Hi, I want us to build a walk-behind vacuum lifting manipulator for glass. The buyers are hire yards and glazing contractors. They now put four people on a heavy pane, or book a crane for a shopfront. One person should pick a pane off a rack or a table, walk it across the site and set it, upright or overhead. Think 150 machines a year and a build cost of about €15,000.

It has to carry 608 kg with the glass 0.5 m ahead of the front tyres, 460 kg at 1 m, 320 kg at 1.5 m and 180 kg at 2 m, and take a static test at 1.25 times those loads without tipping. An upright pane must reach 3.4 m at its centre. The glass must turn all the way round under power, tilt from face-down to overhead, and swing to either side for corridors. For the last bit of fitting I want 80 mm of powered sideways adjustment. If a hose or a cup seal fails, the pane stays up. The machine should stop itself before it is overloaded.

It works outdoors on rough ground and in rain (IP65), and indoors with no cable trailing. Stay on 24 V with 1.2 kW of drive, which the yards can service, and charge overnight from a blue 16 A, 230 V site socket. Empty, it should keep up with someone walking, say 4.5 km/h. With the suction frame off it must pass a 950 mm doorway, and ready to lift it should be no longer than 3.2 m. Mass should be 960 kg, because that's what the yards' trailers are planned around.

The designer's answer:

**What the load chart asks**

The machine tips about the front axle, which lies 228 mm behind the front of the tyres. The pane's moment there is 608 × 0.728 = 443 kg m at the first point, 460 × 1.228 = 565 at the second, 320 × 1.728 = 553 at the third and 180 × 2.228 = 401 at the last. The third is the hardest, because the boom's own weight is further out as well.

Outriggers ahead of the tyres would cure this, but they would stand where the wall is. So the balance comes from weight at the back. Twenty steel plates of 20.8 kg, centred 1.2 m behind the axle, give about 500 kg m, and three more plates fill the rear beam behind the steering tube. Side legs with screw feet, 1,370 mm apart, widen the stance when the machine stands still.

**Reaching 3.4 m from a 3.2 m machine**

The boom turns 1,145 mm above the ground and lifts to 60°. For an upright pane at 3.4 m, its tilt axis must be 2,541 mm out from the pivot. A fixed boom of that length makes the machine 2,541 + 492 + 953 = 3,986 mm long, so it has to telescope.

One powered stage would need 1,121 mm of stroke. An actuator of this kind is 247 mm longer than its stroke, so it would measure 1,368 mm drawn in and stick out past the tilt axis. I therefore use two stages: 700 mm by actuator, then 900 mm drawn by hand and pinned every 300. The hand-drawn stage also saves an actuator, its driver and its cable, which the cost aim wants.

The tubes are 120, 100 and 80 mm square in S355. The inner one is worst off when it is fully out and the telescope in, with the boom at about 50° and 600 kg on the cups: 600 × 9.81 × 1.30 = 7.7 kN m, plus 1.2 for nose and head. Its 8 mm wall gives a section modulus of 46,400 mm³, hence 192 MPa against a yield of 355.

Acetal pads span the flats of the tubes, and shims take up the rolling tolerance. An empty second stage rides on two sprung rollers, and an oil damper slows it if the pin is drawn with the boom raised.

**Lifting and telescoping**

At 60° the pane asks 608 × 9.81 × 1.876 = 11.2 kN m and the boom about 2 more. The lift actuators' lever has shrunk to 235 mm by then, so they need 56 kN. One 35 kN actuator fails; two give 16.5 kN m. With the boom level their lever is 467 mm, good for 32.7 kN m.

The telescope pushes about 780 × 9.81 × sin 60° = 6.6 kN. Its actuator gives 18 kN, and the rest is for friction on the pads. All the screws lock themselves, so a power cut doesn't lower the boom.

**Tilting, turning and swinging the glass**

The tilt actuator lies above the nose and works the head through two rockers and two curved links, over 100° down and 40° up. Its lever on the head is 203 mm level, 144 at 60° down and 90 at the bottom. There it gives 35 × 0.090 = 3.15 kN m, and the pane asks about 2.4.

A cycloidal gear motor turns the yoke. A pane held 100 mm off centre needs 608 × 9.81 × 0.1 = 596 N m, and the unit is rated at 600. Its own output bearing carries 3,000 N m; the pane puts about 608 × 9.81 × 0.37 = 2,200 on it. The 1.25 test puts on 2,760 plus the yoke's share, so the maker must confirm the bearing's static rating.

Swinging to the side is done by hand, with a plunger every 45°, which again saves a drive. A pane carried sideways loads the gear motor's brake with about 2 kN m, and the 1.25 test asks 2.5. A brake for 2.4 would slip there, so the unit is ordered with a brake and gears that hold 2.8. A switch keeps that brake shut unless the yoke stands straight.

**Holding on when a hose fails**

Four 400 mm cups at 0.8 bar pull 10 kN each. They form two circuits of two diagonal cups, each with its own pump, check valve and reservoir. With one circuit lost, the other still pulls 20 kN on a 6 kN pane. If the pane hangs upright and friction is 0.5, that is 10 kN, or 1.7 times its weight.

The mast's two 180 × 60 × 8 tubes are the reservoirs, about 6.5 litres each, so no separate tanks are needed. The emergency stop cuts the drives and never vents the cups.

**Driving, steering and the last millimetres**

A bought 1.2 kW transaxle drives the front wheels, on foam-filled tyres rated at 1,250 kg. Two free rear wheels on one post steer 90° each way by tiller. If one of them carries the whole rear, 7.4 kN, its 35 mm journal sees 7,400 × 58 / 4,209 = 102 MPa.

The front axle sits in a carrier that slides on two 40 mm chromed bars, 50 mm each way. Moving the whole machine on its axle keeps this adjustment off the end of the boom, where its weight would cost payload.

**Stopping before it tips**

A sprung switch over the steering post opens when the rear wheels go light. It bars travel and every outward move. Load pins at the feet of the lift actuators cover the heavy panes close in. Both circuits have vacuum switches with lamps and buzzers, and a separate cell sounds the alarm if the 24 V fail.

**Making 150 a year**

At this volume castings would not repay their patterns. Frames are laser-cut plate and sawn hollow section, welded. Seats that must line up are bored or reamed after welding. Pins, wheel hubs and the steering post are turned. The tilt links are cut from tempered 42CrMo4, because their bow bears 270 MPa. Actuators, transaxle, gear motor, cups, pumps and most controls are bought.

**Hoses and cables**

Hoses and cables for the nose run through a chain on top of the boom. The two cup hoses hang in loops of 840 and 1,070 mm, of which the ends of tilt and rotation take 620 and 750. The slew switch's cable is tied along one of them.

**Assembly and service**

The two reservoirs are shut and leak-tested before the mast is welded together. Then come front axle, steering, electrics, legs and weights. The nested boom follows, then the tilt linkage, the yoke and last the batteries. The deck comes off in two halves to reach drivers and pumps. The counterweights slide off studs in plates of 15 mm, because one of 30 would weigh 41.6 kg, too much for one person, and the yoke comes off with one pin, its hose couplings and the slew switch.

**Check against the brief**

- Load chart: estimated to tip at 1.84, 1.37, 1.25 and 1.55 times the four loads. That doesn't show a pass of the 1.25 test at 1.5 m, as the estimate leaves no reserve, so the counterweight must grow, by an amount to be worked out with the new cups, the weight of the gear motor once one with the stronger brake is chosen, and the post switch's setting; to be tested.
- Upright pane at 3.4 m: met, 3.81 m.
- Full turn, face-down to overhead, swing to both sides: met (360°; 100° down and 40° up, so overhead with the boom at 50° or more; 90° each way, with the cups' uprights clamped at least 520 mm from the middle, so that their knobs clear the nose). A rated pane held more than 100 mm off centre exceeds the rotator's continuous rating, so the offset that users need must be settled before the gear motor is chosen.
- Sideways adjustment: 100 mm of travel, with the rear wheels steered across so that they roll along; the push under a full load is to be tested.
- Pane stays up after a failure: missed by the trade's margin, and to be tested with larger cups. The 1.7 times holds at 0.8 bar and a friction of 0.5; at the 0.6 bar where the alarm sounds it is 1.3, and wet glass may grip less. The trade asks 2 of each circuit, so each needs 2 × 5.96 / (0.5 × 60) = 0.40 m² of cups, not 0.25, and more if wet glass proves slipperier. With four cups that is 505 mm across for each, and how they clear one another and the mudguards is to be worked out. The model that follows has neither these cups nor the added counterweight yet, and its slope sensor has no limits; all three hold up its release, as do the open points below.
- Stops before overload: missed at 2 m, otherwise to be tested. The post switch is set to open at about 102 % of the chart at 1.5 m, which leaves little room for drift. At 2 m it opens only at (1.55 × 401 − 100 × 1.32) / 401 = 1.22 times the chart, and the load pins can't judge that reach, because nothing senses the hand-drawn stage. That stage needs a position sensor, which the model lacks.
- IP65: missed at the battery posts, otherwise to be tested as a machine; the actuators, transaxle, gear motor, pendant, isolator and the control box's buttons and lamps stand in the rain, so each is ordered to IP65. The battery posts and their fuse have only the lapped lid over them, so they need sealed covers, which aren't drawn yet.
- 24 V, 1.2 kW: met, two 12 V batteries in series and a 1.2 kW traction motor, so no cable trails indoors.
- Overnight charge: met, 105 Ah × 1.2 for losses / 13 A = about 10 hours.
- 4.5 km/h empty: met, 5 km/h. With a heavy pane, or the boom raised or out, it creeps at 0.2 m/s.
- Doorway of 950 mm: met, 830 mm over the tyres.
- Length of 3.2 m: met, 2.87 m.
- Mass of 960 kg: missed. The weights alone are 442 kg and the total is about 1,100. Taking plates off would lose the 1.5 m point. Can the yards' trailers take this and the added counterweight, or may plates travel apart?
- €15,000: not costed; quotes for parts and welding must settle it before release. The hand-drawn stage, hand slew, mast reservoirs and tool-free plate work serve it.

Three more weak spots. At 320 kg and 1.5 m the rear may lift on a slope of about 7°, or 5° with the pane raised, so the chart is for level ground. The logic board therefore carries a slope sensor, for side slopes too. With a pane on the cups it must stop lifting, outward moves and driving on before that, but still let the boom draw in and the machine back off; its limits are to be worked out. Nor is the brief's rough ground shown: what the machine may carry over bumps and slopes must be worked out before release. The head has 0.6 mm of end play between the nose plates, about what welding scatters, so a few will need fitting by hand.

design.py (build123d, millimetres) builds the pieces and their assembly, and ends with product, the parts list, where each made piece names the folder of its shop programs. Its other words: bodies: what moves as one, the first standing still; joins: how the copies of a body hold; joints: a tree, each at 0 in the pose drawn; flexible: thin and springy; loops: pins that close a linkage; rolls: how it runs on the floor; springs: their two ends; cables: drawn only; order: each copy with the way it comes from, and how far; show: about six seconds of the product at work; along: threaded on before the wire is fixed; carries: the load of its use; yearly: how many are made in a year; spec: the ratings, loads, sizes and flows of such a product; drives: what moves each axis; tools: tool points with their payload. Part 1 of 7:

FILE: design.py
"""Walk-behind glazing robot, 600 kg, long-reach boom with powered rotation.

x points to the rear, the left side is -y, and the origin lies on the floor under the front axle.
"""
import math
from functools import cache

from build123d import *


# ---- Pose
SHIFT = -25  # front axle against the chassis
STEER = -11
TILT = 22  # head above level
TURN = 4  # yoke about the head's axis
UPRIGHT_Y = (-560, 600)  # where the uprights are clamped
HOLDER_Z = ((180, -380), (220, -340))  # where each upright's cups are clamped

# ---- Ranges
SHIFT_TRAVEL = 50  # each way
STEER_LOCK = 90
LIFT_RANGE = (-22, 60)
TELESCOPE_STROKE = 700
EXTENSION_STROKE, EXTENSION_STEP = 900, 300
TILT_RANGE = (-100, 40)
SLEW_LOCK = 90
LEG_SWING = 90

# ---- Common sizes
EDGE = 1  # lead-in chamfer of turned pieces
PITCH = {3: 0.5, 4: 0.7, 5: 0.8, 6: 1, 8: 1.25, 10: 1.5, 12: 1.75, 16: 2, 20: 2.5}
CLEAR = {3: 3.4, 4: 4.5, 5: 5.5, 6: 6.6, 8: 9, 10: 11, 12: 13, 16: 17}
HEXAGON = {4: (7, 2.8), 8: (13, 5.3), 10: (16, 6.4), 12: (18, 7.5), 16: (24, 10), 20: (30, 12.5)}  # across flats, head height
NUT_HEIGHT = {4: (3.2, 5), 8: (6.8, 9.2), 10: (8.4, 11.4), 12: (10.8, 14.4), 16: (14.8, 19.6), 20: (18, 24)}  # thread, with the nylon ring
G_QUARTER, G_PITCH = 13.16, 1.337  # pipe thread G1/4
FINE = 1.5  # pitch of the fine threads
END_THREAD = {8: 16, 10: 22, 12: 26}  # depth of the thread in a pin's end
RUN, END_PLAY = 0.05, 0.2  # play of a shaft in its bush, and of a link along its pin
GROMMET = 2  # wall and lips of a rubber grommet
SEAM = 0.8  # width and depth of the joint between two shells of a bought unit
CORD_GRIP = (32, 20, 14, 2)  # width, length, height, wall; stuck on, since a screw would pierce a tank or foul a stage
CORD_OFF = CORD_GRIP[2] / 2  # of a gripped cable from its face
MAST_GRIP_Y, MAST_GRIP_S, BOOM_GRIP_X, BOOM_GRIP_Z, BEAM_GRIP_Y = -42, (-770, -400), (420, 600), 1272, 34
LOOP_GRIP = (930, -32)  # under the boom, near its pivot

# ---- Wheels: block-tread tyres 18 x 7-8, four M12 on a circle of 100
WHEELBASE, FRONT_TRACK, REAR_TRACK = 1320, 650, 240
TYRE_R, TYRE_W, TREAD_DEPTH, TREAD_BLOCKS, TREAD_GAP = 228, 180, 8, 40, 8
TREAD_ROWS = (-72, -34, 0, 34, 72)
TYRE_RIB = (185, 88, 1.5)  # the ring on each sidewall: radius, place across, half its width
RIM_LIP, RIM_SEAT, RIM_WELL, RIM_W, RIM_DISC = 119, 103, 91, 148, 6
WHEEL_PCD, WHEEL_PILOT, HUB_FLANGE, HUB_FLANGE_T = 100, 62, 130, 12

# ---- Base
BASE_X, BASE_KNEE, BASE_END, BASE_HALF, BASE_Z, BASE_TOP = 246, 795, 892, 230, 144, 294
FRAME_T, BASE_WALL_T, DECK_T = 8, 6, 3
FLOOR_Z, FLOOR_END = BASE_Z + FRAME_T, 985
BASE_WALL = [(BASE_X, BASE_HALF - BASE_WALL_T / 2), (BASE_KNEE, BASE_HALF - BASE_WALL_T / 2, 18), (BASE_END, 61.6)]
DECK_END, DECK_SEAM = 856, 0.5  # in two halves that slide out sideways
WEB_X, WEB_T = (614, 640), 6  # two webs close a box with top and floor, which takes the lift beam's 2 kN m of twist
WEB_WINDOW = (238, 120, 76)  # height, width and depth of the cable way in the webs
BAYS, BAY_HALF = ((455, 580), (652, 800)), 190  # openings over drivers and pumps
DECK_SCREWS = [(x, s * y) for x, y in ((480, 208), (620, 208), (775, 208), (836, 105)) for s in (-1, 1)]
HARNESS_HOLE, LIFT_CABLE_HOLE = (772, 0, 144, 44), (555, 0, 30)
FRONT_PLATE_HALF, FRONT_PLATE_TOP, AXLE_CABLE_HOLE = 160, 400, (0, 226, 44)
DRIVER_X, DRIVER_PITCH, DRIVERS, DRIVER_SIZE, DRIVER_EARS, BUS_SOCKET = 517, 60, 6, (76, 44, 35), 92, 12
FUSE_BLOCK, FUSE_BLOCK_AT, FUSE_BLOCK_EARS, FUSE_PITCH = (110, 60, 36), (135, 242), 130, 18  # on the front web, reached through the drivers' opening
DRAINS, DRAIN_D = [(x, s * y) for x, y in ((300, 180), (590, 200), (sum(WEB_X) / 2, 200), (665, 200), (800, 150)) for s in (-1, 1)], 16  # before, between and behind the webs
PUMP_X, PUMP_Y, PUMP_EARS = 712, (-98, 138), 96  # each barb lies outboard of its tank's elbow, so that the hose has room to bend
PUMP_BARB = (50, -36, 96.4)  # level with the elbow

# ---- Battery box
BOX_L, BOX_HALF, BOX_TOP, BOX_T, BOX_BEND = 198, 335, 548, 3, 5
LID_T, LID_BEND, LID_LIP, LID_KNOB_Z = 1.5, 1.5, 18, 538
RIVET_NUT = (7, 10, 1, 12)  # M5: hole, head, its thickness, reach
BATTERY, BATTERY_X, BATTERY_GAP = (172, 329, 220), 340, 10  # 12 V, 105 Ah
BATTERY_CLAMP, BATTERY_ROD, BATTERY_ROD_X = (90, 60, 8), 260, (285, 345)  # an insulating plate on two rods, 21 clear of the posts
BATTERY_LEAD_Y, BATTERY_LEAD_Z, BATTERY_LEAD_HOLE = 70, 521, 12
ISOLATOR_Z, ISOLATOR_EARS = 450, 64

# ---- Mast: two tubes, each the vacuum reservoir of one circuit
PIVOT = (1148, 1145)
MAST_LEAN, MAST_TUBE, MAST_TUBE_TOP, MAST_CAP_T = 15, (180, 60, 8, 12), -86, 6
MAST_HEAD_R, MAST_HEAD_T, MAST_HOOD_T = 88, 10, 3
MAST_FOOT = (FLOOR_Z - PIVOT[1]) / math.cos(math.radians(MAST_LEAN))
MAST_PORTS = {"hose": -125, "gauge": -185, "drain": -980}  # along the mast's back
TANK_END_T, TANK_RECESS, TANK_PLAY = 6, 8, 0.1  # each tube is shut by its own two plates, let in and welded all round
PUMP_PORT = -955
BOOM_PIN_D, PIVOT_SLEEVE, PIVOT_BUSH = 35, [(60, 125)], (35, 39, 30)
FLAG_R, FLAG_REACH, FLAG_T = 26, 36, 6

# ---- Rear beam, counterweights, steering
BEAM, BEAM_Z, BEAM_END = (200, 120, 10, 15), 610, 1590
EYE_PLATE_T, EYE_PLATE_TOP, EYE_D = 10, 795, 48
WEIGHT_T, WEIGHT_PLATES, WEIGHT_Y = 15, 10, 82  # 20.8 kg a plate, so that one person can lift it
WEIGHT = [(835, 318, 18), (1026, 318, 15), (1088, 486, 125), (1592, 486, 18), (1592, 704, 18), (938, 704, 18)]
WEIGHT_GRIP, WEIGHT_STUDS, WEIGHT_HOLE = (1262, 664, 155, 40), [(985, 580), (1470, 618)], 26
WEIGHT_STUD = [(45, WEIGHT_Y - BEAM[1] / 2), (25, WEIGHT_T * WEIGHT_PLATES - 1)]
TAIL_WEIGHT, TAIL_WEIGHT_T, TAIL_PLATES, TAIL_WEIGHT_END = (210, 178), 30, 3, BEAM_END - 8  # more counterweight fills the beam behind the steering tube
STEERING_TUBE_Z, STEERING_TUBE, STEERING_BUSH = 472, [(76, 38), (60, 226)], (40, 44, 40)  # its foot houses the thrust bearing, and bears under the beam
TILLER_BUSH = (*STEERING_BUSH, 53, 2)  # its flange catches the tiller when the post drops
STEERING_BORE = [(70, 7.5), (62, 10.5), (60, 3), (44, 40), (42, 163), (44, 40)]  # seal, grease room, seat of the thrust bearing, bush, clear, bush
THRUST_BEARING, THRUST_SEAT, POST_SEAL = (40, 60, 13), [(60, 10)], (60, 70, 7)  # 51108, on a ring that the seal wipes over the post's whole float
NIPPLE_Z, NIPPLE_FLAT = 486, (10, 1)  # the grease nipple points to the rear; size and depth of its spot face
POST_Z, POST = 193, [(60, 70), (50, 199), (40.02, 23), (40 - RUN, 327), (18, 33)]  # with a foot for the axle, a k5 seat for the thrust bearing, and a spigot for the spring
POST_SPRING, PRELOAD_SCREW = (4.5, 30, 34, 43), (36, 20, 19)  # wire, outside, fitted, free; thread, length, hexagon
COLLAR_T, COLLAR_R, COLLAR_STOP, COLLAR_REACH, STOP_T = 8, 38, 41, 62, 12  # its tongue ends the steering lock
WHEEL_BEARING, INBOARD_BEARING, BEARING_CORNER = (25, 52, 15, 33.6), (35, 62, 14, 43.7), 1  # 6205 and 6007: bore, outside, width, inner ring's outside
HUB_Y, HUB = 62, [(76, 46), (HUB_FLANGE, HUB_FLANGE_T), (WHEEL_PILOT, 20)]
HUB_BORE = [(61.98, INBOARD_BEARING[2]), (56, 40), (46, 9), (51.98, WHEEL_BEARING[2])]  # seats 62 and 52 N7
HUB_BEARING_Z = sum(long for _, long in HUB_BORE[:-1])
# One wheel may carry the whole rear, 7.4 kN: 102 MPa at the root of the 35 journal, and 92 at the post. The nut clamps the 6205 alone; the hub has end play.
REAR_AXLE_END = [(20, 31.5), (WHEEL_BEARING[0], WHEEL_BEARING[2] - 1.5), (INBOARD_BEARING[0], HUB_BEARING_Z + END_PLAY)]  # M20, journals
REAR_AXLE_D = 42  # bright bar, welded into the post's foot
REAR_AXLE = [*REAR_AXLE_END, (REAR_AXLE_D, 2 * (HUB_Y - END_PLAY)), *REAR_AXLE_END[::-1]]
SHELF_Z, SHELF_END, SHELF_HALF, SENSOR_POST_X, SENSOR_POST_TOP, SENSOR_POST_T = 850, 1352, 40, 1284, 965, 5
SENSOR_SCREWS, SENSOR_SLOT = [(-10, 940), (10, 940)], 8  # the switch is set to the middle of the post's float

# ---- Tiller, from the steering axis
TILLER = [(-25, 787), (160, 787, 165), (295, 1005, 165), (515, 1005)]
TILLER_DEPTH, TILLER_W, TILLER_SIDE_T, TILLER_TOP_T = 65, 50, 5, 3
TILLER_BORE, TILLER_HUB_Z, TILLER_HUB_H, TILLER_HEAD_BOLT, TILLER_BOLT_HOLE = STEERING_BUSH[0], 740, 82, 488, 12.2
HEAD_ROWS = [(517, 64, 66, 0), (560, 84, 72, 2), (630, 140, 76, 6), (700, 132, 84, 6), (742, 104, 84, 4)]  # x, width, height, rise
GRIP_D, GRIP_LOOP = 30, [(560, 25, -6), (598, 105, -14), (640, 176, -24), (688, 190, -22), (716, 150, -6), (720, 84, 6)]
SIDE_BUTTON, SIDE_BUTTON_AT, BELLY_RIBS = (20, 28, 15), (660, 60, 8), (3, 14, 40)  # ribs: count, pitch, length

# ---- Front axle carrier
CARRIER_HALF, CARRIER_END, CARRIER_Z, HOOD_T = 220, 234, 150, 2
HOOD = [(240, 503), (40, 503, 330), (-140, 365, 110), (-150, 240, 150), (-122, 165)]
HOOD_SLOT = (208, 30, 8)  # place, length, width
GUARD_R, GUARD_ARC, GUARD_W, GUARD_T = 254, (30, 118), 186, 2
BAR_X, BAR_Z, BAR_D, BAR_BUSH = 182, (186, 358), 40, (40, 44, 26, 53, 2)
GUIDE_BAR = [(BAR_D, 2 * CARRIER_HALF)]
BRACKET_T, BRACKET_R, BRACKET_SPINE = 25, 40, 24
SHIFT_Z, SHIFT_PIN_Y = 270, 112
AXLE_TUBE_D, AXLE_PAD, AXLE_BOLTS = 70, (128, 100, 12), [(x, z) for x in (-52, 52) for z in (-35, 35)]
TRACTION_MOTOR = (-10, 107, 120)  # x and z from the axle, diameter

# ---- Support legs
LEG_HINGE, LEG_LEAN, LEG_TUBE, LEG_HEEL, LEG_END = (372, 285, 215), 9, (60, 50, 4), -28, 478
LEG_PIN_D, LEG_PLAY, LEG_LUG_R, LEG_LUG_T, LEG_LUG_FOOT, LEG_SHOULDER = 25, 0.5, 45, (20, 10), 72, 66
LEG_SLEEVE, LEG_SLEEVE_BORE = [(35, LEG_TUBE[0])], [(LEG_PIN_D, LEG_TUBE[0])]  # the 1.8 kN m of a jacked foot press it with 120 MPa
LEG_PIN = [(32, 4), (LEG_PIN_D - RUN, LEG_TUBE[0] + 2 * LEG_PLAY + sum(LEG_LUG_T) + END_PLAY), (23.9, 1.3), (LEG_PIN_D - RUN, 3)]
LATCH_BLOCK, LATCH_X, LATCH_Z, LATCH_PIN, LATCH_TRAVEL = (28, 30, 15), 47, 44, 10, 8
FOOT_X, FOOT_BOSS, FOOT_DOWN, FOOT_UP = 405, [(25, 76)], 100, 52  # the sole reaches 48 below a level floor
ROLLER, ROLLER_BORE = [(100, 38), (92, 4), (100, 38)], [(25.4, 74), (70, 6)]
ROLLER_AXLE = [(20, FRAME_T), (25, 75)]

# ---- Linear actuators: drawn-in length between the pins, stroke
LIFT_ACTUATOR, TELESCOPE_ACTUATOR, TILT_ACTUATOR = (750, 575), (947, TELESCOPE_STROKE), (560, 410)
SHIFT_ACTUATOR = (247, 2 * SHIFT_TRAVEL)
EYE_R, EYE_W, EYE_HOLE, FORK_GAP, ROD_D = 17, 26, 16.2, 27, 30
GEARBOX, MOTOR_CASE, ACTUATOR_TUBE, ROD_NOSE, NUT_L = (22, 75), (112, 76, 255), (50, 44), 27, 12
TUBE_CAP, TUBE_GROOVES, MOTOR_SEAMS = 14, 34, (GEARBOX[1] - 4, MOTOR_CASE[2] - 16)
LUG_R, LUG_T, LUG_REACH, LUG_HOLE, BOSS_TUBE = 20, 10, 27, 16.5, (32, 7.5)
FORK_MID, FORK_OUT = (FORK_GAP + LUG_T) / 2, FORK_GAP / 2 + LUG_T
LIFT_Y, LIFT_X, LIFT_BEAM, LIFT_BEAM_HALF = 122, 615, (50, 70, 5), 160
LIFT_LOW, LIFT_HIGH = (LIFT_X, BASE_TOP + LIFT_BEAM[1] + LUG_REACH), (695, 1325)
# A load pin reads along one axis. A keeper in its slot holds that axis in the middle of the actuator's swing, 3.5 to 20.5 degrees, and it reads 1.1 % low at most.
LOAD_PIN_D, LOAD_PIN_HEAD, LOAD_PIN_FLAT, LOAD_PIN_LEAN = 16, (22, 20), 5, 12
KEEPER_HALF, KEEPER_LOW, KEEPER_T, KEEPER_SCREWS = 18, -22, 4, [(-10, -15), (10, -15)]
TELESCOPE_PIN = (1020, 1197)
TELESCOPE_EYE = (TELESCOPE_PIN[0] - TELESCOPE_ACTUATOR[0], TELESCOPE_PIN[1])

# ---- Boom
BOOM_Z, BOOM_SLANT, BOOM_WALL, COLLAR_WALL, COLLAR_LIP, COLLAR_L = 1303, 30, 6, 10, 5, 60
BOOM_W, STAGE_W, EXTENSION_W = 120, 100, 80
EXTENSION = (EXTENSION_W, EXTENSION_W, 8, 12)  # 8.9 kN m at the mouth of the first stage
BOOM_MOUTH, STAGE_MOUTH = 162, 85
BOOM_END, STAGE_END, EXTENSION_END = 1368, 1362, 1330
BOOM_TOP, BOOM_CAP_T = BOOM_Z + BOOM_W / 2, 3
# The wear pads span the flats of the tubes, so that their load goes into the side walls. Shims under them take up what the rolled tubes stray;
# the packs are picked at assembly, and drawn for tubes of nominal size.
PAD_L, PAD_T, PAD_CORNER, PAD_GAP, SHIM_T = 52, 2.9, 4, 4, 0.5
STAGE_FLAT, EXTENSION_FLAT = STAGE_W - 4 * BOOM_WALL, EXTENSION_W - 2 * EXTENSION[3]
SPIGOT_D, SPIGOT_L, SPIGOT_PITCH, SPIGOT_GRIP = 12, 6, 28, 0.1  # two hold each pad
BOOM_SHIMS, STAGE_SHIMS, TAIL_SHIMS, EXTENSION_TOP_SHIMS = 4, 3, 2, 1
EXTENSION_STOP = [(SPIGOT_D - RUN, SPIGOT_L), (40, 3.5)]  # meets the top guide screw once the damper has slowed the stage
# Without a pane the second stage rides 0.6 off its pads on two sprung rollers, and is drawn by hand with the boom level; a pane presses it onto the pads.
RUNNER_D, RUNNER_AXLE, RUNNER_PLAY = 24, 10, 0.02
MOUTH_RUNNER_X, MOUTH_RUNNER_W, MOUTH_BLOCK, MOUTH_BOLT_Z, MOUTH_BOLT_HOLE = 40, 20, (98, 1222), 1234, 10.2  # its block's rear and underside
TAIL_RUNNER_X, TAIL_RUNNER_W, TAIL_PLUG, TAIL_SCREW_X = 1345, 50, 40, 1310
# With the pin out and the boom at 60 degrees the stage pulls 1.2 kN; an oil damper inside it holds it to 0.35 m/s, 9 J, and cushions both ends.
DAMPER_X, DAMPER_Z, DAMPER_ROD, DAMPER_TUBE, DAMPER_SPARE = (250, 1348), BOOM_Z - 17, 14, 28, 5  # its pins; stroke left at each end
DAMPER_NECKS, DAMPER_PISTON, DAMPER_EYE, DAMPER_PIN = (50, 14), (24, 12), 18, (10, 2, 1.2)  # the spring pins' size, wall and slot
GUIDE_SCREW_D, GUIDE_SCREW_L, GUIDE_PLAY, BOOM_GUIDE_Z, STAGE_GUIDE_Z, STAGE_PIN_D = 20, 16, 0.1, 33, 25, 16
# While the stage leans on the pin, its walls lie in the two necks and the pin cannot be drawn.
STAGE_PIN_NECK = (STAGE_PIN_D - 2, 12)
STAGE_PIN = [(28, 6), (20, 10), (STAGE_PIN_D, 13), STAGE_PIN_NECK, (STAGE_PIN_D, 60), STAGE_PIN_NECK, (STAGE_PIN_D, 26)]
LINCH_PIN, LINCH_HEAD, LINCH_RING, LINCH_HOLE, LINCH_Y = (4.5, 42), (8.5, 8), (45, 2), 5, 60
CHEEK_T, CHEEK_PACK, CHEEK_R, CHEEK_TIP, CHEEK_TOP, CHEEK_CORNER = 10, 3, 76, 826, 1293, 22
BRIDGE_T, BRIDGE_HALF, BRIDGE_TOP, BRIDGE_LOW, BRIDGE_BEVEL, BRIDGE_THREAD = 40, 165, 1383, 1303, 24, 27
BRIDGE_STRAP = (70, 1226)  # the bridge closes under the boom: half width and underside
BOOM_EYE_X, BOOM_EYE_R, BOOM_EYE_H, BOOM_EYE_HOLE = 890, 32, 98, 38
HANGER_X, HANGER_W, HANGER_T = 225, 25, 2
VALVE_X, VALVE_Y, VALVE_EARS, VALVE_EAR_T = 1325, 5, 76, 3
VALVE_BLOCK, VALVE_H, VALVE_PORT, VALVE_BARB = (-20, 62), 30, (16, 17), 22  # from the spindle toward the tanks and the cups; ports' offset and height
SWITCH_PORT, CATCH_R, CATCH_D, CATCH_TRAVEL = 44, 14, 5, 6  # the vacuum switches stand on the cups' side of the valve
TRAY_X, TRAY_T, TRAY_POSTS = (205, 1225), 5, (275, 1150)
CHAIN_Y, CHAIN_W, CHAIN_H, CHAIN_PITCH, CHAIN_R, CHAIN_WALL = -78, 50, 26, 30, 44, 3
CHAIN_FIXED, CHAIN_BEND, CHAIN_MOVING = 325, 1220, 668
CHAIN_Z = BRIDGE_TOP + TRAY_T
CHAIN_LOW = CHAIN_Z + 2 * CHAIN_WALL + CHAIN_H / 2
CHAIN_HIGH = CHAIN_LOW + 2 * CHAIN_R
CHAIN_SHELF = (72, 52, 6)

# ---- Nose, from the tilt axis
TILT_AXIS = (-272, 1253)
NOSE_Y, NOSE_T, NOSE_R, NOSE_L, NOSE_STEP, NOSE_TOP = 84, 12, 50, 278, (18, 64), 156
BULKHEAD_T, BULKHEAD_NOTCH = 20, (80, 118)  # it leads the tilt actuator's pull from the plates to the arms
NOSE_BACK = NOSE_L + BULKHEAD_T
ARM_T, ARM_KNEE, ARM_Z, ARM_END, ARM_HEEL = 12, (555, 570), (221, 286), 1005, 178
TILT_PIN, ARM_CABLE_HOLE = (985, 268), (345, 172, 22)
TRUNNION_SEAT, TRUNNION_SLOT, CAP_PCD = 50, 36, 80
CAP, CAP_BORE, CAP_BUSH = [(TRUNNION_SEAT - 0.2, NOSE_T), (98, 8)], [(39, 20)], (35, 39, 20)
PIPE, PIPE_BEND, PIPE_GAP, PIPE_SLOPE, PIPE_OFF = (10, 1), 25, 20, 21, 8
PIPE_DOWN, PIPE_FOOT, PIPE_JOG, PIPE_KNEE, PIPE_END = (57, 110), -64, (300, 395), (572, 247), 730
PIPE_CLAMP, PIPE_CLAMP_X = (30, 40), (150, 465, 690)
DUCT, DUCT_X, DUCT_OFF = (16, 2), (470, 870), 30  # size and wall, ends, height over the line between the pipes

# ---- Tilt linkage
# The actuator's lever on the head is 203 when level, 144 at -60 and 90 at -100 degrees.
ROCKER_PIVOT, ROCKER_ARM, CRANK = (186, -20), 288, (-67, 125)
ROCKER_TIP, LINK_L, LINK_BOW, LINK_W = (85, 350), 305, 62, 46
ROCKER = [(-22, -24, 21), (26, -24, 21), (10, 165, 400), (40, 314, 45), (112, 327, 22), (107, 376, 22), (-25, 376, 100), (-40, 160, 500)]
LINK_T, ROCKER_Y, LINK_BUSH, ROCKER_BUSH = 12, 60, (20, 23, 11.5, 30, 1.5), (20, 23, 12)
LINK_Y = ROCKER_Y - LINK_BUSH[4] - LINK_T - END_PLAY
CRANK_Y = LINK_Y - LINK_BUSH[4] - LINK_T - END_PLAY
ROCKER_PLAY = 1.25  # to shoulder and circlip: the rockers float on the welded stubs, and the links guide them sideways
ROCKER_STUB = [(30, NOSE_T), (40, NOSE_Y - ROCKER_Y - LINK_T - ROCKER_PLAY), (20 - RUN, LINK_T + 2 * ROCKER_PLAY), (19, 1.3), (20 - RUN, 2.5)]
ROCKER_BOSS, ROCKER_BOSS_BORE = [(36, 8)], [(LINK_BUSH[0], 8)]
LINK_PIN = [(28, 3), (20.04, LINK_T + ROCKER_BOSS[0][1]), (20 - RUN, LINK_T + LINK_BUSH[4] + 2 * END_PLAY), (19, 1.3), (20 - RUN, 2.5)]
CRANK_PIN = [(16 - RUN, LINK_T - 0.5), (20 - RUN, 2 * LINK_Y), (16 - RUN, LINK_T - 0.5)]
# The tilt actuator pulls 27 kN: each eye sits on a sleeve that spans the plates, so that the bolt is in shear alone.
SLEEVE_D, SLEEVE_BORE, SPACER_TUBE = 30, 16.5, (36, 2.5)
TILT_EYE = SLEEVE_D + 0.2

# ---- Rotator, from the tilt axis along the head
HOUSING_W, HOUSING_X, HOUSING_CORNER, HOUSING_WAY = 130, (-44, 30), 10, 92
# The gear motor's own bearing carries the pane, and its brake holds the 2 kN m of one that is carried sideways.
REDUCER_D, REDUCER_PCD, REDUCER_SCREWS, REDUCER_PILOT, REDUCER_FLANGE_T = 166, 150, 12, 90, 12
REDUCER_X = HOUSING_X[0] - REDUCER_FLANGE_T
GEAR_CASE, GEAR_MOTOR = [(136, 39), (REDUCER_D, 24)], [(REDUCER_PILOT - RUN, 10), (81, 161), (66, 105), (62, 28)]  # ahead of and behind its mounting face
GEAR_SHAFT, OUTPUT_PCD, OUTPUT_PILOT, OUTPUT_THREAD = [(128, 26), (100, 6), (116, 6)], 104, (40, 5), 20
OUTPUT_SCREWS = [middle + angle for middle in (90, 270) for angle in (-30, 0, 30)]  # degrees from the top; they lie between the forks
FLANGE_X, SPINDLE, SPINDLE_COUNTERBORE = -143, [(148, 22), (OUTPUT_PILOT[0] - RUN, OUTPUT_PILOT[1] - 1)], (20, 13)
TRUNNION = [(20, 6), (50, NOSE_Y - HOUSING_W / 2 - 0.3), (35 - RUN, 20.6)]
SLEW_X, FORK_R, FORK_T, FORK_ROOT, LOCK_R, LOCK_D, LOCK_STEP = -189, 100, 15, 45, 80, 16, 45
SLEW_TUBE, SLEW_BUSH, SLEW_PLAY = [(50, 86)], (30, 34, 30), 0.3
FORK_Z = SLEW_TUBE[0][1] / 2 + SLEW_PLAY
SLEW_PIN = [(42, 5), (30 - RUN, 2 * (FORK_Z + FORK_T) - 0.3)]
LOCK_THREAD, LOCK_GRIP, LOCK_DEPTH, LOCK_TRAVEL = 24, 15, 10, 27  # a sprung plunger rides on the yoke, and drops only where the fork has a hole
LOCK_Z, LOCK_GUIDE_X, LOCK_GUIDE_W = 60, (-146, -FORK_R - 6, -60), 40  # underside of its guide; back, throat and tip, from the slew axis
# A switch in the guide's throat sees a lobe on the fork only while the yoke stands straight; without it the rotator's brake stays shut.
FORK_LOBE, SLEW_SWITCH, SLEW_SWITCH_THREAD = (4, 16), (8, 50, 1), 16  # height and width; thread, length and pitch
SLEW_SWITCH_Z = FORK_Z + FORK_T / 2

# ---- Yoke
CROSSBAR_X, CROSSBAR, CROSSBAR_HALF, CROSS_SLEEVE, CROSS_SLEEVE_L = -338, (60, 60, 4), 722, (70, 70, 4), 150
HUB_PLATE_T, HUB_PLATE_HALF, HUB_PLATE_R = 12, 100, 40
UPRIGHT, UPRIGHT_HALF, HOLDER, HOLDER_L = (50, 50, 3), 478, (60, 60, 4), 100
UPRIGHT_X = CROSSBAR_X - (CROSS_SLEEVE[0] + UPRIGHT[0]) / 2
END_SCREW, END_SCREW_HEAD = 18, 10.5  # from a tube's end; its head keeps the sleeve on
DOG, NOTCH_D, NOTCH_STEP = (7, 3), 7.5, 40  # the knobs' dog points enter a row of holes in the backs of the tubes
CROSSBAR_NOTCHES, UPRIGHT_NOTCHES = range(200, 620, NOTCH_STEP), range(100, 400, NOTCH_STEP)
GUIDE_X, GUIDE, GUIDE_BORE = -340, [(30, 84), (25, 18)], [(22, 102)]
CUP_TRAVEL, CUP_SPRING = 12, (2.5, 31, 30, 42)  # wire, outside, fitted, free
STEM = [(28, 14), (21.9, GUIDE[0][1] + CUP_SPRING[2]), (17.5, 3), (20, 18)]  # ends in M20 x 1.5
STEM_BORE, STEM_PORT = 10, 13
CUP_D, CUP_PLATE_D, CUP_BOSS, CUP_PLATE_T, CUP_SEAL_T, CUP_RIBS = 400, 300, (40, 18), 6, 14, 9
CUP_OFFSET = (HOLDER[1] + GUIDE[0][0]) / 2
TEE_Y = 62

# ---- Control box, in the mast's frame
PANEL_X, PANEL_S, PANEL_Y, PANEL_T, VISOR = (-255, -90), (-720, -365), -20, 5, (52, 22, 28)
CONTROL_DEPTH, CONTROL_WALL, CONTROL_LID, CONTROL_CORNER, PANEL_HOLE, GLAND_D = 86, 3, 12, 10, 22.3, 40
BOARD, BOARD_CORNER, BOARD_AT, BOARD_HOLES, STANDOFF_H = (120, 110, 2), 3, (-168, -442), (110, 100), 8
PLUGS = {"supply": (-40, 44), "left pump": (-24, 44), "right pump": (-12, 44), "drivers": (2, 44), "tiller": (19, 44), "pendant": (36, 44), "left vacuum": (52, 30), "right vacuum": (52, 17),
         "overload": (52, 4), "coil": (52, -8), "inverter": (52, -22), "stop": (24, -44), "key": (-52, -33), "meter": (-52, -16), "left lamp": (-52, 0), "right lamp": (-52, 14)}  # sockets on the board
INVERTER, INVERTER_AT, INVERTER_EARS = (104, 104, 40), (-162, -636), 118
HEAT_PAD = (60, 90)  # the inverter's base, which bears on the steel panel through a window in the box
OUTSIDE_EAR = 6
CONTACTOR_AT, FUSE_AT, SMALL_EARS = (-128, -532), (-198, -532), 50
CHARGER, CHARGER_AT, CHARGER_EARS = (96, 172, 62), (-172, -490), 190
INLET_AT, INLET_EARS, INLET_BOX = (-165, -668), 88, (72, 92, 48)
MAINS_PLUG, PLUG_PARK = [(43, 25), (58, 14), (48, 60), (34, 26)], (55, 30)  # IEC 60309, 16 A; its tip's place below and off the box's middle
INLET_ROOF, INLET_ROOF_AT, MAINS_LEAD_AT = (90, 60, 3), (-150, -609), (-180, -48)
EARTH_AT, EARTH_TAG = (-238, -600), (4.3, 9, 1.5)
PENDANT_MAGNET = (30, 5)
PENDANT_LEDGE_T, PENDANT_SLOT = 3, 12
PENDANT_S, PENDANT_Y, PENDANT, PENDANT_ARM_S, PENDANT_ARM_W = -60, 165, (66, 190, 26), -122, 40


# ======================================================================== drawing helpers
UP, DOWN = (Align.CENTER, Align.CENTER, Align.MIN), (Align.CENTER, Align.CENTER, Align.MAX)
X, Y, Z = Vector(1, 0, 0), Vector(0, 1, 0), Vector(0, 0, 1)
SIDES = (-1, 1)  # left, right


def tan(angle):
    return math.tan(math.radians(angle))


def polar(radius, angle):
    return radius * math.cos(math.radians(angle)), radius * math.sin(math.radians(angle))


def length(steps):
    return sum(step[1] for step in steps)


def belt(*circles):
    """The face inside a belt laid round circles (x, y, r); r is negative where the belt turns right."""
    headings = [math.atan2(b[1] - a[1], b[0] - a[0]) - math.asin((b[2] - a[2]) / math.dist(a[:2], b[:2])) for a, b in zip(circles, circles[1:] + circles[:1])]
    on = lambda c, heading: (c[0] + c[2] * math.sin(heading), c[1] - c[2] * math.cos(heading))
    edges = []
    for k, circle in enumerate(circles):
        before, after = headings[k - 1], headings[k]
        if circle[2]:
            sweep = (after - before) % math.tau if circle[2] > 0 else -((before - after) % math.tau)
            edges.append(Edge.make_three_point_arc(on(circle, before), on(circle, before + sweep / 2), on(circle, after)))
        edges.append(Edge.make_line(on(circle, after), on(circles[(k + 1) % len(circles)], after)))
    face = Face(Wire(edges))
    return face if face.normal_at().Z > 0 else -face


def corner(before, point, after):
    """The mitre at a corner, one unit to the left of both edges, and 1 or -1 for a left or right turn."""
    a, b = (Vector(*point[:2]) - Vector(*before[:2])).normalized(), (Vector(*after[:2]) - Vector(*point[:2])).normalized()
    return Z.cross(a + b) / (1 + a.dot(b)), math.copysign(1, a.cross(b).Z)


def outline(points):
    """A face with corners (x, y), or (x, y, r) where they are rounded."""
    circles = []
    for k, point in enumerate(points):
        mitre, turn = corner(points[k - 1], point, points[(k + 1) % len(points)])
        r = turn * point[2] if len(point) > 2 else 0
        circles.append((point[0] + mitre.X * r, point[1] + mitre.Y * r, r))
    return belt(*circles)


def beside(path, distance):
    """A path of rounded corners, moved to its left."""
    moved = []
    for k, point in enumerate(path):
        before = path[k - 1] if k else [2 * p - q for p, q in zip(point[:2], path[1])]
        after = path[k + 1] if k < len(path) - 1 else [2 * p - q for p, q in zip(point[:2], path[-2])]
        mitre, turn = corner(before, point, after)
        moved.append((point[0] + mitre.X * distance, point[1] + mitre.Y * distance, *(r - turn * distance for r in point[2:])))
    return moved


def band(path, thickness):
    """The section of a bent strip about its middle line."""
    return outline(beside(path, -thickness / 2) + beside(path, thickness / 2)[::-1])


def mirrored(half):
    """An outline from its half on one side of the x axis."""
    return [*half, *[(x, -y, *r) for x, y, *r in half[::-1]]]


def holes(diameter, *places):
    with Locations(*places):
        Circle(diameter / 2, mode=Mode.SUBTRACT)


def bolt_circle(diameter, count=4, start=45):
    return [polar(diameter / 2, start + k * 360 / count) for k in range(count)]


def along(at, way, x=None):
    """A place whose z axis points this way."""
    return Location(Plane(origin=at, z_dir=way, x_dir=x))


def drill(diameter, at, way, depth):
    with Locations(along(at, way)):
        Cylinder(diameter / 2, depth, align=UP, mode=Mode.SUBTRACT)


def blind(diameter, at, way, depth):
    """A drilled hole that ends in the drill's point."""
    drill(diameter, at, way, depth)
    with Locations(along(Vector(at) + way * depth, way)):
        Cone(diameter / 2, 0, diameter / 2 / tan(59), align=UP, mode=Mode.SUBTRACT)


def tap(size, at, way, depth):
    """A blind thread over its core hole, which goes three pitches deeper."""
    blind(round(size - PITCH[size], 1), at, way, depth + 3 * PITCH[size])
    drill(size, at, way, depth)


def contour(steps, inside=False, edge=EDGE, root=0):
    """(radius, z) along a stepped shaft or bore of (diameter, length), with lead-in chamfers and tapers; grooves stay sharp. root: the radius at the foot of a high shoulder."""
    way, points, z = (1 if inside else -1), [], 0
    for k, (diameter, long) in enumerate(steps):
        for end, other in ((0, k - 1), (1, k + 1)):
            last = not 0 <= other < len(steps)
            drop = 4 * edge if last else way * (steps[other][0] - diameter) / 2
            groove = 0 < other < len(steps) - 1 and (steps[other][1] <= 4 or steps[other] == STAGE_PIN_NECK)
            size = min(edge, drop / 2, long / 4) if drop > 0.5 and not groove else 0
            pair = [(diameter / 2 + way * size, z + end * long), (diameter / 2, z + end * long + (1 - 2 * end) * size)]
            taper = 0 < drop <= 0.5 and not groove
            points += (pair[::-1] if end else pair) if size else [(diameter / 2, z + end * long + (1 - 2 * end) * taper, *[root] * (0 < 3 * root <= -drop))]
        z += long
    return points


def turned(steps, bore=None, edge=EDGE, root=0):
    """The half section of a turned piece that stands on z = 0."""
    inner = contour(bore, True, edge / 2)[::-1] if bore else [(0, length(steps)), (0, 0)]
    return Plane.XZ * outline(contour(steps, edge=edge, root=root) + inner)


def tube_section(w, h, wall, radius=None):
    radius = radius or 2 * wall
    with BuildSketch() as section:
        RectangleRounded(w, h, radius)
        RectangleRounded(w - 2 * wall, h - 2 * wall, radius - wall, mode=Mode.SUBTRACT)
    return section.sketch


def sawn(section, start, end, start_mitre=0, end_mitre=0):
    """A length of stock along z; a mitre leans the cut toward +z at +x."""
    spare = section.bounding_box().size.X
    extrude(Pos(0, 0, start - spare) * section, end - start + 2 * spare, dir=Z)
    split(bisect_by=Plane(origin=(0, 0, start), z_dir=(-tan(start_mitre), 0, 1)), keep=Keep.TOP)
    split(bisect_by=Plane(origin=(0, 0, end), z_dir=(-tan(end_mitre), 0, 1)), keep=Keep.BOTTOM)


def mast_face(z, side):
    """x of the mast's front (-1), middle (0) or back (1) at a height."""
    return PIVOT[0] + (z - PIVOT[1]) * tan(MAST_LEAN) + side * MAST_TUBE[0] / 2 / math.cos(math.radians(MAST_LEAN))


def ears(at, span, upright=True):
    return [(at[0], at[1] + s * span / 2) if upright else (at[0] + s * span / 2, at[1]) for s in SIDES]


# ======================================================================== chassis
BASE_RIM = beside(BASE_WALL, BASE_WALL_T / 2)
DRIVER_AT = [(DRIVER_X, (k - (DRIVERS - 1) / 2) * DRIVER_PITCH) for k in range(DRIVERS)]
DRIVER_SCREWS = [p for at in DRIVER_AT for p in ears(at, DRIVER_EARS, False)]
PUMP_SCREWS = [p for y in PUMP_Y for p in ears((PUMP_X, y), PUMP_EARS, False)]
FUSE_BLOCK_SCREWS = ears(FUSE_BLOCK_AT, FUSE_BLOCK_EARS, False)


@cache
def make_base_floor():
    with BuildPart() as floor:
        with BuildSketch():
            add(outline(mirrored([*BASE_RIM, (FLOOR_END, BASE_RIM[-1][1], 5)])))
            holes(4, *DRIVER_SCREWS)
            holes(6, *PUMP_SCREWS)
            holes(DRAIN_D, *DRAINS)
        extrude(amount=FRAME_T / 2, both=True)
    return floor.part


@cache
def make_base_wall():
    with BuildPart() as wall:
        extrude(band(BASE_WALL, BASE_WALL_T), (BASE_TOP - FRAME_T - FLOOR_Z) / 2, both=True)
    return wall.part


def deck_outline(front, notch, end, gap):
    (x0, y0, _), (x1, y1) = BASE_RIM[1:]
    return outline(mirrored([(front, BASE_HALF), BASE_RIM[1], (end, y0 + (end - x0) * (y1 - y0) / (x1 - x0)), (end, MAST_TUBE[1] + gap), (notch, MAST_TUBE[1] + gap)]))


@cache
def make_base_top():
    with BuildPart() as top:
        with BuildSketch():
            add(deck_outline(BASE_X, mast_face(BASE_TOP - FRAME_T, -1), BASE_WALL[-1][0], 0.1))
            for start, end in BAYS:
                with Locations(((start + end) / 2, 0)):
                    RectangleRounded(end - start, 2 * BAY_HALF, 10, mode=Mode.SUBTRACT)
            holes(6, *DECK_SCREWS)
            holes(8, *[(x, 0) for x in BATTERY_ROD_X])
        extrude(amount=FRAME_T / 2, both=True)
    return top.part


@cache
def make_base_web():  # carries the lift beam out to the walls
    with BuildPart() as web:
        with BuildSketch():
            with Locations((0, FLOOR_Z)):
                Rectangle(2 * (BASE_HALF - BASE_WALL_T), BASE_TOP - FRAME_T - FLOOR_Z, align=(Align.CENTER, Align.MIN))
            with Locations((0, WEB_WINDOW[0])):
                RectangleRounded(*WEB_WINDOW[1:], 20, mode=Mode.SUBTRACT)
            holes(4, *FUSE_BLOCK_SCREWS)
        extrude(amount=WEB_T / 2, both=True)
    return web.part


@cache
def make_deck():
    with BuildPart() as deck:
        with BuildSketch():
            add(deck_outline(BASE_X + BOX_L + 8, mast_face(BASE_TOP, -1) - 6, DECK_END, 1))
            with Locations((LIFT_X, 0)):
                RectangleRounded(LIFT_BEAM[0] + 8, 2 * LIFT_BEAM_HALF + 8, 3, mode=Mode.SUBTRACT)
            with Locations(HARNESS_HOLE[:2]):
                SlotOverall(*HARNESS_HOLE[2:], rotation=90, mode=Mode.SUBTRACT)
            holes(LIFT_CABLE_HOLE[2], LIFT_CABLE_HOLE[:2])
            holes(CLEAR[6], *DECK_SCREWS)
            split(bisect_by=Plane.ZX.offset(DECK_SEAM / 2))
        extrude(amount=DECK_T / 2, both=True)
    return deck.part


@cache
def make_front_plate():
    half = [(BASE_HALF, BASE_Z), (BASE_HALF, BASE_TOP), (FRONT_PLATE_HALF + 6, BASE_TOP, 20), (FRONT_PLATE_HALF + 6, FRONT_PLATE_TOP, 10)]
    with BuildPart() as plate:
        with BuildSketch():
            add(outline([*half, *[(-y, z, *r) for y, z, *r in half[::-1]]]))
            holes(AXLE_CABLE_HOLE[2], AXLE_CABLE_HOLE[:2])
        extrude(amount=FRAME_T / 2, both=True)
    return plate.part


@cache
def make_shift_bracket():
    back, low, high = BASE_X - FRAME_T, BAR_Z[0] - BRACKET_R, BAR_Z[1] + BRACKET_R
    spine = back - BRACKET_SPINE
    with BuildPart() as bracket:
        with BuildSketch():
            add(belt((back, low, 0), (back, high, 0), (BAR_X, BAR_Z[1], BRACKET_R), (spine - 12, BAR_Z[1] - BRACKET_R - 12, -12),
                     (spine - 12, BAR_Z[0] + BRACKET_R + 12, -12), (BAR_X, BAR_Z[0], BRACKET_R)))
            holes(BAR_BUSH[1], *[(BAR_X, z) for z in BAR_Z])
        extrude(amount=BRACKET_T / 2, both=True)
    return bracket.part


def lug(reach, hole=LUG_HOLE, screws=()):
    """An eye for an actuator's pin; its foot lies along x, reach below the hole."""
    with BuildPart() as eye:
        with BuildSketch():
            add(belt((-LUG_R, -reach, 0), (LUG_R, -reach, 0), (0, 0, LUG_R)))
            holes(hole, (0, 0))
            for at in screws:
                holes(6, at)
        extrude(amount=LUG_T / 2, both=True)
    return eye.part


@cache
def make_lift_lug():
    return lug(LUG_REACH, LOAD_PIN_D, KEEPER_SCREWS)


@cache
def make_load_pin_keeper():
    edge = lambda x: (x, -(LOAD_PIN_FLAT + 0.1) / math.cos(math.radians(LOAD_PIN_LEAN)) - x * tan(LOAD_PIN_LEAN), 2)
    with BuildPart() as keeper:
        with BuildSketch():
            add(outline([(-KEEPER_HALF, KEEPER_LOW, 4), (KEEPER_HALF, KEEPER_LOW, 4), edge(KEEPER_HALF), edge(-KEEPER_HALF)]))
            holes(CLEAR[6], *KEEPER_SCREWS)
        extrude(amount=KEEPER_T / 2, both=True)
    return keeper.part


@cache
def make_short_lug():
    return lug(LUG_REACH)


@cache
def make_shift_lug():
    return lug(BASE_X - FRAME_T - BAR_X)


@cache
def make_lift_beam():
    with BuildPart() as beam:
        sawn(tube_section(*LIFT_BEAM), -LIFT_BEAM_HALF, LIFT_BEAM_HALF)
    return beam.part


@cache
def make_battery_box():
    """Front and floor."""
    front, floor = BASE_X + BOX_T / 2, BASE_TOP + BOX_T / 2
    with BuildPart() as box:
        extrude(Plane.XZ * band([(front, BOX_TOP), (front, floor, BOX_BEND + BOX_T / 2), (BASE_X + BOX_L - BOX_T, floor)], BOX_T), BOX_HALF, both=True)
        for x in BATTERY_ROD_X:
            drill(CLEAR[8], (x, 0, BASE_TOP), Z, BOX_T)
        drill(RIVET_NUT[0], (BASE_X, 0, LID_KNOB_Z), X, BOX_T)
    return box.part

@cache
def make_box_back():
    with BuildPart() as back:
        with BuildSketch():
            add(outline([(-BOX_HALF, BASE_TOP), (BOX_HALF, BASE_TOP), (BOX_HALF, BOX_TOP), (-BOX_HALF, BOX_TOP)]))
            holes(BATTERY_LEAD_HOLE, *[(s * BATTERY_LEAD_Y, BATTERY_LEAD_Z) for s in SIDES])
            holes(RIVET_NUT[0], (0, LID_KNOB_Z), *ears((0, ISOLATOR_Z), ISOLATOR_EARS))
        extrude(amount=BOX_T / 2, both=True)
    return back.part


@cache
def make_box_end():
    bend = BOX_BEND + BOX_T
    with BuildPart() as end:
        extrude(outline([(BASE_X, BASE_TOP, bend), (BASE_X + BOX_L, BASE_TOP), (BASE_X + BOX_L, BOX_TOP), (BASE_X, BOX_TOP)]), BOX_T / 2, both=True)
    return end.part


@cache
def make_box_lid():
    bend = LID_BEND + LID_T / 2
    halves = (BOX_L / 2, BOX_HALF + BOX_T)
    with BuildPart() as lid:
        for plane, half, long in ((Plane.XZ, *halves), (Plane.YZ, *halves[::-1])):
            extrude(plane * band([(-half - bend, -LID_LIP), (-half - bend, LID_T / 2, bend), (half + bend, LID_T / 2, bend), (half + bend, -LID_LIP)], LID_T), long, both=True)
        drill(CLEAR[5], (-BOX_L, 0, LID_KNOB_Z - BOX_TOP), X, 2 * BOX_L)
    return lid.part


@cache
def make_battery_clamp():
    with BuildPart() as clamp:
        with BuildSketch():
            with Locations((sum(BATTERY_ROD_X) / 2, 0)):
                RectangleRounded(*BATTERY_CLAMP[:2], 6)
            holes(CLEAR[8], *[(x, 0) for x in BATTERY_ROD_X])
        extrude(amount=BATTERY_CLAMP[2] / 2, both=True)
    return clamp.part


@cache
def make_mast_tube():
    with BuildPart() as tube:
        sawn(tube_section(*MAST_TUBE), MAST_FOOT, MAST_TUBE_TOP, MAST_LEAN)
        for s in MAST_PORTS.values():
            drill(G_QUARTER, (MAST_TUBE[0] / 2, 0, s), -X, MAST_TUBE[2])
        drill(G_QUARTER, (-MAST_TUBE[0] / 2, 0, PUMP_PORT), X, MAST_TUBE[2])
    return tube.part


TANK_BORE = (MAST_TUBE[0] - 2 * MAST_TUBE[2], MAST_TUBE[1] - 2 * MAST_TUBE[2])


def tank_end(lean):
    """Fills a mast tube's bore at this slant."""
    long = math.floor(10 * (TANK_BORE[0] / math.cos(math.radians(lean)) - TANK_END_T * tan(lean))) / 10
    with BuildPart() as plate:
        with BuildSketch():
            RectangleRounded(long, TANK_BORE[1] - TANK_PLAY, MAST_TUBE[3] - MAST_TUBE[2] + 0.2)
        extrude(amount=TANK_END_T / 2, both=True)
    return plate.part


@cache
def make_tank_head():
    return tank_end(0)


@cache
def make_tank_foot():
    return tank_end(MAST_LEAN)


@cache
def make_mast_cap():
    with BuildPart() as cap:
        with BuildSketch():
            RectangleRounded(MAST_TUBE[0], 2 * MAST_TUBE[1], 2)
        extrude(amount=MAST_CAP_T / 2, both=True)
    return cap.part


@cache
def make_mast_head():
    foot = MAST_TUBE_TOP + MAST_CAP_T
    with BuildPart() as head:
        with BuildSketch():
            add(belt((-MAST_HEAD_R, foot, 0), (MAST_HEAD_R, foot, 0), (0, 0, MAST_HEAD_R)))
            holes(PIVOT_SLEEVE[0][0] + 0.2, (0, 0))
        extrude(amount=MAST_HEAD_T / 2, both=True)
    return head.part


@cache
def make_mast_hood():
    foot, outer = MAST_TUBE_TOP + MAST_CAP_T, MAST_HEAD_R - 2
    inner = outer - MAST_HOOD_T
    with BuildPart() as hood:
        extrude(belt((outer, foot, 0), (0, 0, outer), (-outer, foot, 0), (-inner, foot, 0), (0, 0, -inner), (inner, foot, 0)), MAST_TUBE[1] - MAST_HEAD_T, both=True)
    return hood.part


def lathe_piece(steps, bore=None, edge=EDGE, root=0):
    with BuildPart() as piece:
        revolve(turned(steps, bore, edge, root), Axis.Z)
    return piece.part


PIVOT_BORE = [(PIVOT_BUSH[1], length(PIVOT_SLEEVE))]


@cache
def make_pivot_sleeve():
    return lathe_piece(PIVOT_SLEEVE, PIVOT_BORE)


@cache
def make_rear_beam():
    with BuildPart() as beam:
        sawn(tube_section(*BEAM), mast_face(BEAM_Z, 1), BEAM_END, MAST_LEAN)
        drill(STEERING_TUBE[1][0] + 0.2, (-BEAM[0] / 2, 0, WHEELBASE), X, BEAM[0])
    return beam.part


@cache
def make_eye_plate():
    half, low = BEAM[1] / 2, BEAM_Z - BEAM[0] / 2
    with BuildPart() as plate:
        with BuildSketch():
            add(belt((10 - half, low + 10, 10), (half - 10, low + 10, 10), (0, EYE_PLATE_TOP - half, half)))
            holes(EYE_D, (0, EYE_PLATE_TOP - EYE_D / 2 - 22))
        extrude(amount=EYE_PLATE_T / 2, both=True)
    return plate.part


@cache
def make_steering_tube():
    outside, (spot, deep) = STEERING_TUBE[0][0] / 2, NIPPLE_FLAT
    with BuildPart() as tube:
        revolve(turned(STEERING_TUBE, STEERING_BORE), Axis.Z)
        drill(spot, (outside, 0, NIPPLE_Z - STEERING_TUBE_Z), -X, deep)
        drill(6, (outside, 0, NIPPLE_Z - STEERING_TUBE_Z), -X, outside / 2)
    return tube.part


COLLAR_Z = POST_Z + length(POST[:2])
THRUST_Z = COLLAR_Z + COLLAR_T + length(THRUST_SEAT)


@cache
def make_steering_stop():
    low, high, half = COLLAR_Z, BEAM_Z - BEAM[0] / 2, BEAM[1] / 2 - 12
    with BuildPart() as stop:
        extrude(outline([(-half, low, 3), (half, low, 3), (half, high), (-half, high)]), STOP_T / 2, both=True)
    return stop.part


@cache
def make_weight_stud():
    with BuildPart() as stud:
        revolve(turned(WEIGHT_STUD), Axis.Z)
        tap(10, (0, 0, length(WEIGHT_STUD)), -Z, END_THREAD[10])
    return stud.part


@cache
def make_counterweight():
    with BuildPart() as weight:
        with BuildSketch():
            add(outline(WEIGHT))
            with Locations(WEIGHT_GRIP[:2]):
                SlotOverall(*WEIGHT_GRIP[2:], mode=Mode.SUBTRACT)
            holes(WEIGHT_HOLE, *WEIGHT_STUDS)
        extrude(amount=WEIGHT_T / 2, both=True)
    return weight.part


@cache
def make_tail_weight():
    with BuildPart() as weight:
        with BuildSketch():
            RectangleRounded(*TAIL_WEIGHT, 6, align=(Align.MAX, Align.MIN))
        extrude(amount=TAIL_WEIGHT_T / 2, both=True)
    return weight.part


@cache
def make_sensor_shelf():
    with BuildPart() as shelf:
        with BuildSketch():
            add(outline(mirrored([(mast_face(SHELF_Z + FRAME_T, 1), SHELF_HALF), (SHELF_END, SHELF_HALF, 25)])))
            holes(PRELOAD_SCREW[0], (WHEELBASE, 0))
        extrude(amount=FRAME_T / 2, both=True)
    return shelf.part


@cache
def make_sensor_post():
    half, low = SHELF_HALF - 12, SHELF_Z + FRAME_T
    with BuildPart() as post:
        with BuildSketch():
            add(outline([(-half, low), (half, low), (half, SENSOR_POST_TOP, 4), (-half, SENSOR_POST_TOP, 4)]))
            with Locations(*SENSOR_SCREWS):
                SlotCenterToCenter(SENSOR_SLOT, CLEAR[4], rotation=90, mode=Mode.SUBTRACT)
        extrude(amount=SENSOR_POST_T / 2, both=True)
    return post.part


@cache
def make_sensor_rib():
    low, back, waist = SHELF_Z + FRAME_T, SENSOR_POST_X - SENSOR_POST_T, SHELF_Z + 45
    with BuildPart() as rib:
        extrude(outline([(mast_face(low, 1), low), (back, low), (back, SENSOR_POST_TOP - 8), (back - 22, SENSOR_POST_TOP - 8, 20), (back - 50, waist, 30), (mast_face(waist, 1), waist)]), FRAME_T / 2, both=True)
    return rib.part


BOARD_SCREWS = [(BOARD_AT[0] + i * BOARD_HOLES[0] / 2, BOARD_AT[1] + j * BOARD_HOLES[1] / 2) for i in SIDES for j in SIDES]
INSIDE_SCREWS = [*ears(INVERTER_AT, INVERTER_EARS), *ears(CONTACTOR_AT, SMALL_EARS), *ears(FUSE_AT, SMALL_EARS)]
OUTSIDE_SCREWS = [*ears(CHARGER_AT, CHARGER_EARS), *ears(INLET_AT, INLET_EARS, False)]


@cache
def make_charger_panel():
    """Carries the control box on its right and the charger on its left, under a visor."""
    y, top, bend = PANEL_Y - PANEL_T / 2, PANEL_S[1] + 4, 2 * PANEL_T
    reach, drop, notch = VISOR
    with BuildPart() as panel:
        extrude(Plane.YZ.offset(PANEL_X[0]) * band([(y, PANEL_S[0]), (y, top, bend), (y - reach, top, bend), (y - reach - drop, top - drop)], PANEL_T), PANEL_X[1] - PANEL_X[0], dir=X)
        with Locations((PANEL_X[1], y - reach, top)):  # the boom's harness passes here
            Box(2 * notch, 3 * reach, 2 * drop + 12, mode=Mode.SUBTRACT)
        for size, places in ((3, BOARD_SCREWS), (4, INSIDE_SCREWS + OUTSIDE_SCREWS + [EARTH_AT])):
            for x, s in places:
                drill(size, (x, PANEL_Y, s), -Y, PANEL_T)
    return panel.part


@cache
def make_inlet_roof():
    wide, deep, thick = INLET_ROOF
    with BuildPart() as roof:
        with BuildSketch():
            add(outline([(-wide / 2, 0), (-wide / 2, -deep, 6), (wide / 2, -deep, 6), (wide / 2, 0)]))
            holes(BATTERY_LEAD_HOLE, (MAINS_LEAD_AT[0] - INLET_ROOF_AT[0], MAINS_LEAD_AT[1] - PANEL_Y + PANEL_T))
        extrude(amount=thick / 2, both=True)
    return roof.part


@cache
def make_pendant_arm():
    with BuildPart() as arm:
        extrude(outline(mirrored([(MAST_TUBE[1], PENDANT_ARM_W / 2), (PENDANT_Y + 25, PENDANT_ARM_W / 2, 5)])), FRAME_T / 2, both=True)
    return arm.part


@cache
def make_pendant_holder():
    half = PENDANT[0] / 2 + 5
    with BuildPart() as holder:
        extrude(band([(-half, PENDANT[2] + 4), (-half, 1, 3), (half, 1, 3), (half, PENDANT[2] + 4)], 2), PENDANT[1] / 2, both=True)
    return holder.part


@cache
def make_pendant_ledge():
    """Carries the pendant; its cable hangs through the slot."""
    half, deep, slot = PENDANT[0] / 2 + 6, PENDANT[2] + 4, PENDANT_SLOT / 2
    with BuildPart() as ledge:
        extrude(outline([(-half, 0, 4), (half, 0, 4), (half, deep), (slot, deep, 2), (slot, 8, 4), (-slot, 8, 4), (-slot, deep, 2), (-half, deep)]), PENDANT_LEDGE_T / 2, both=True)
    return ledge.part
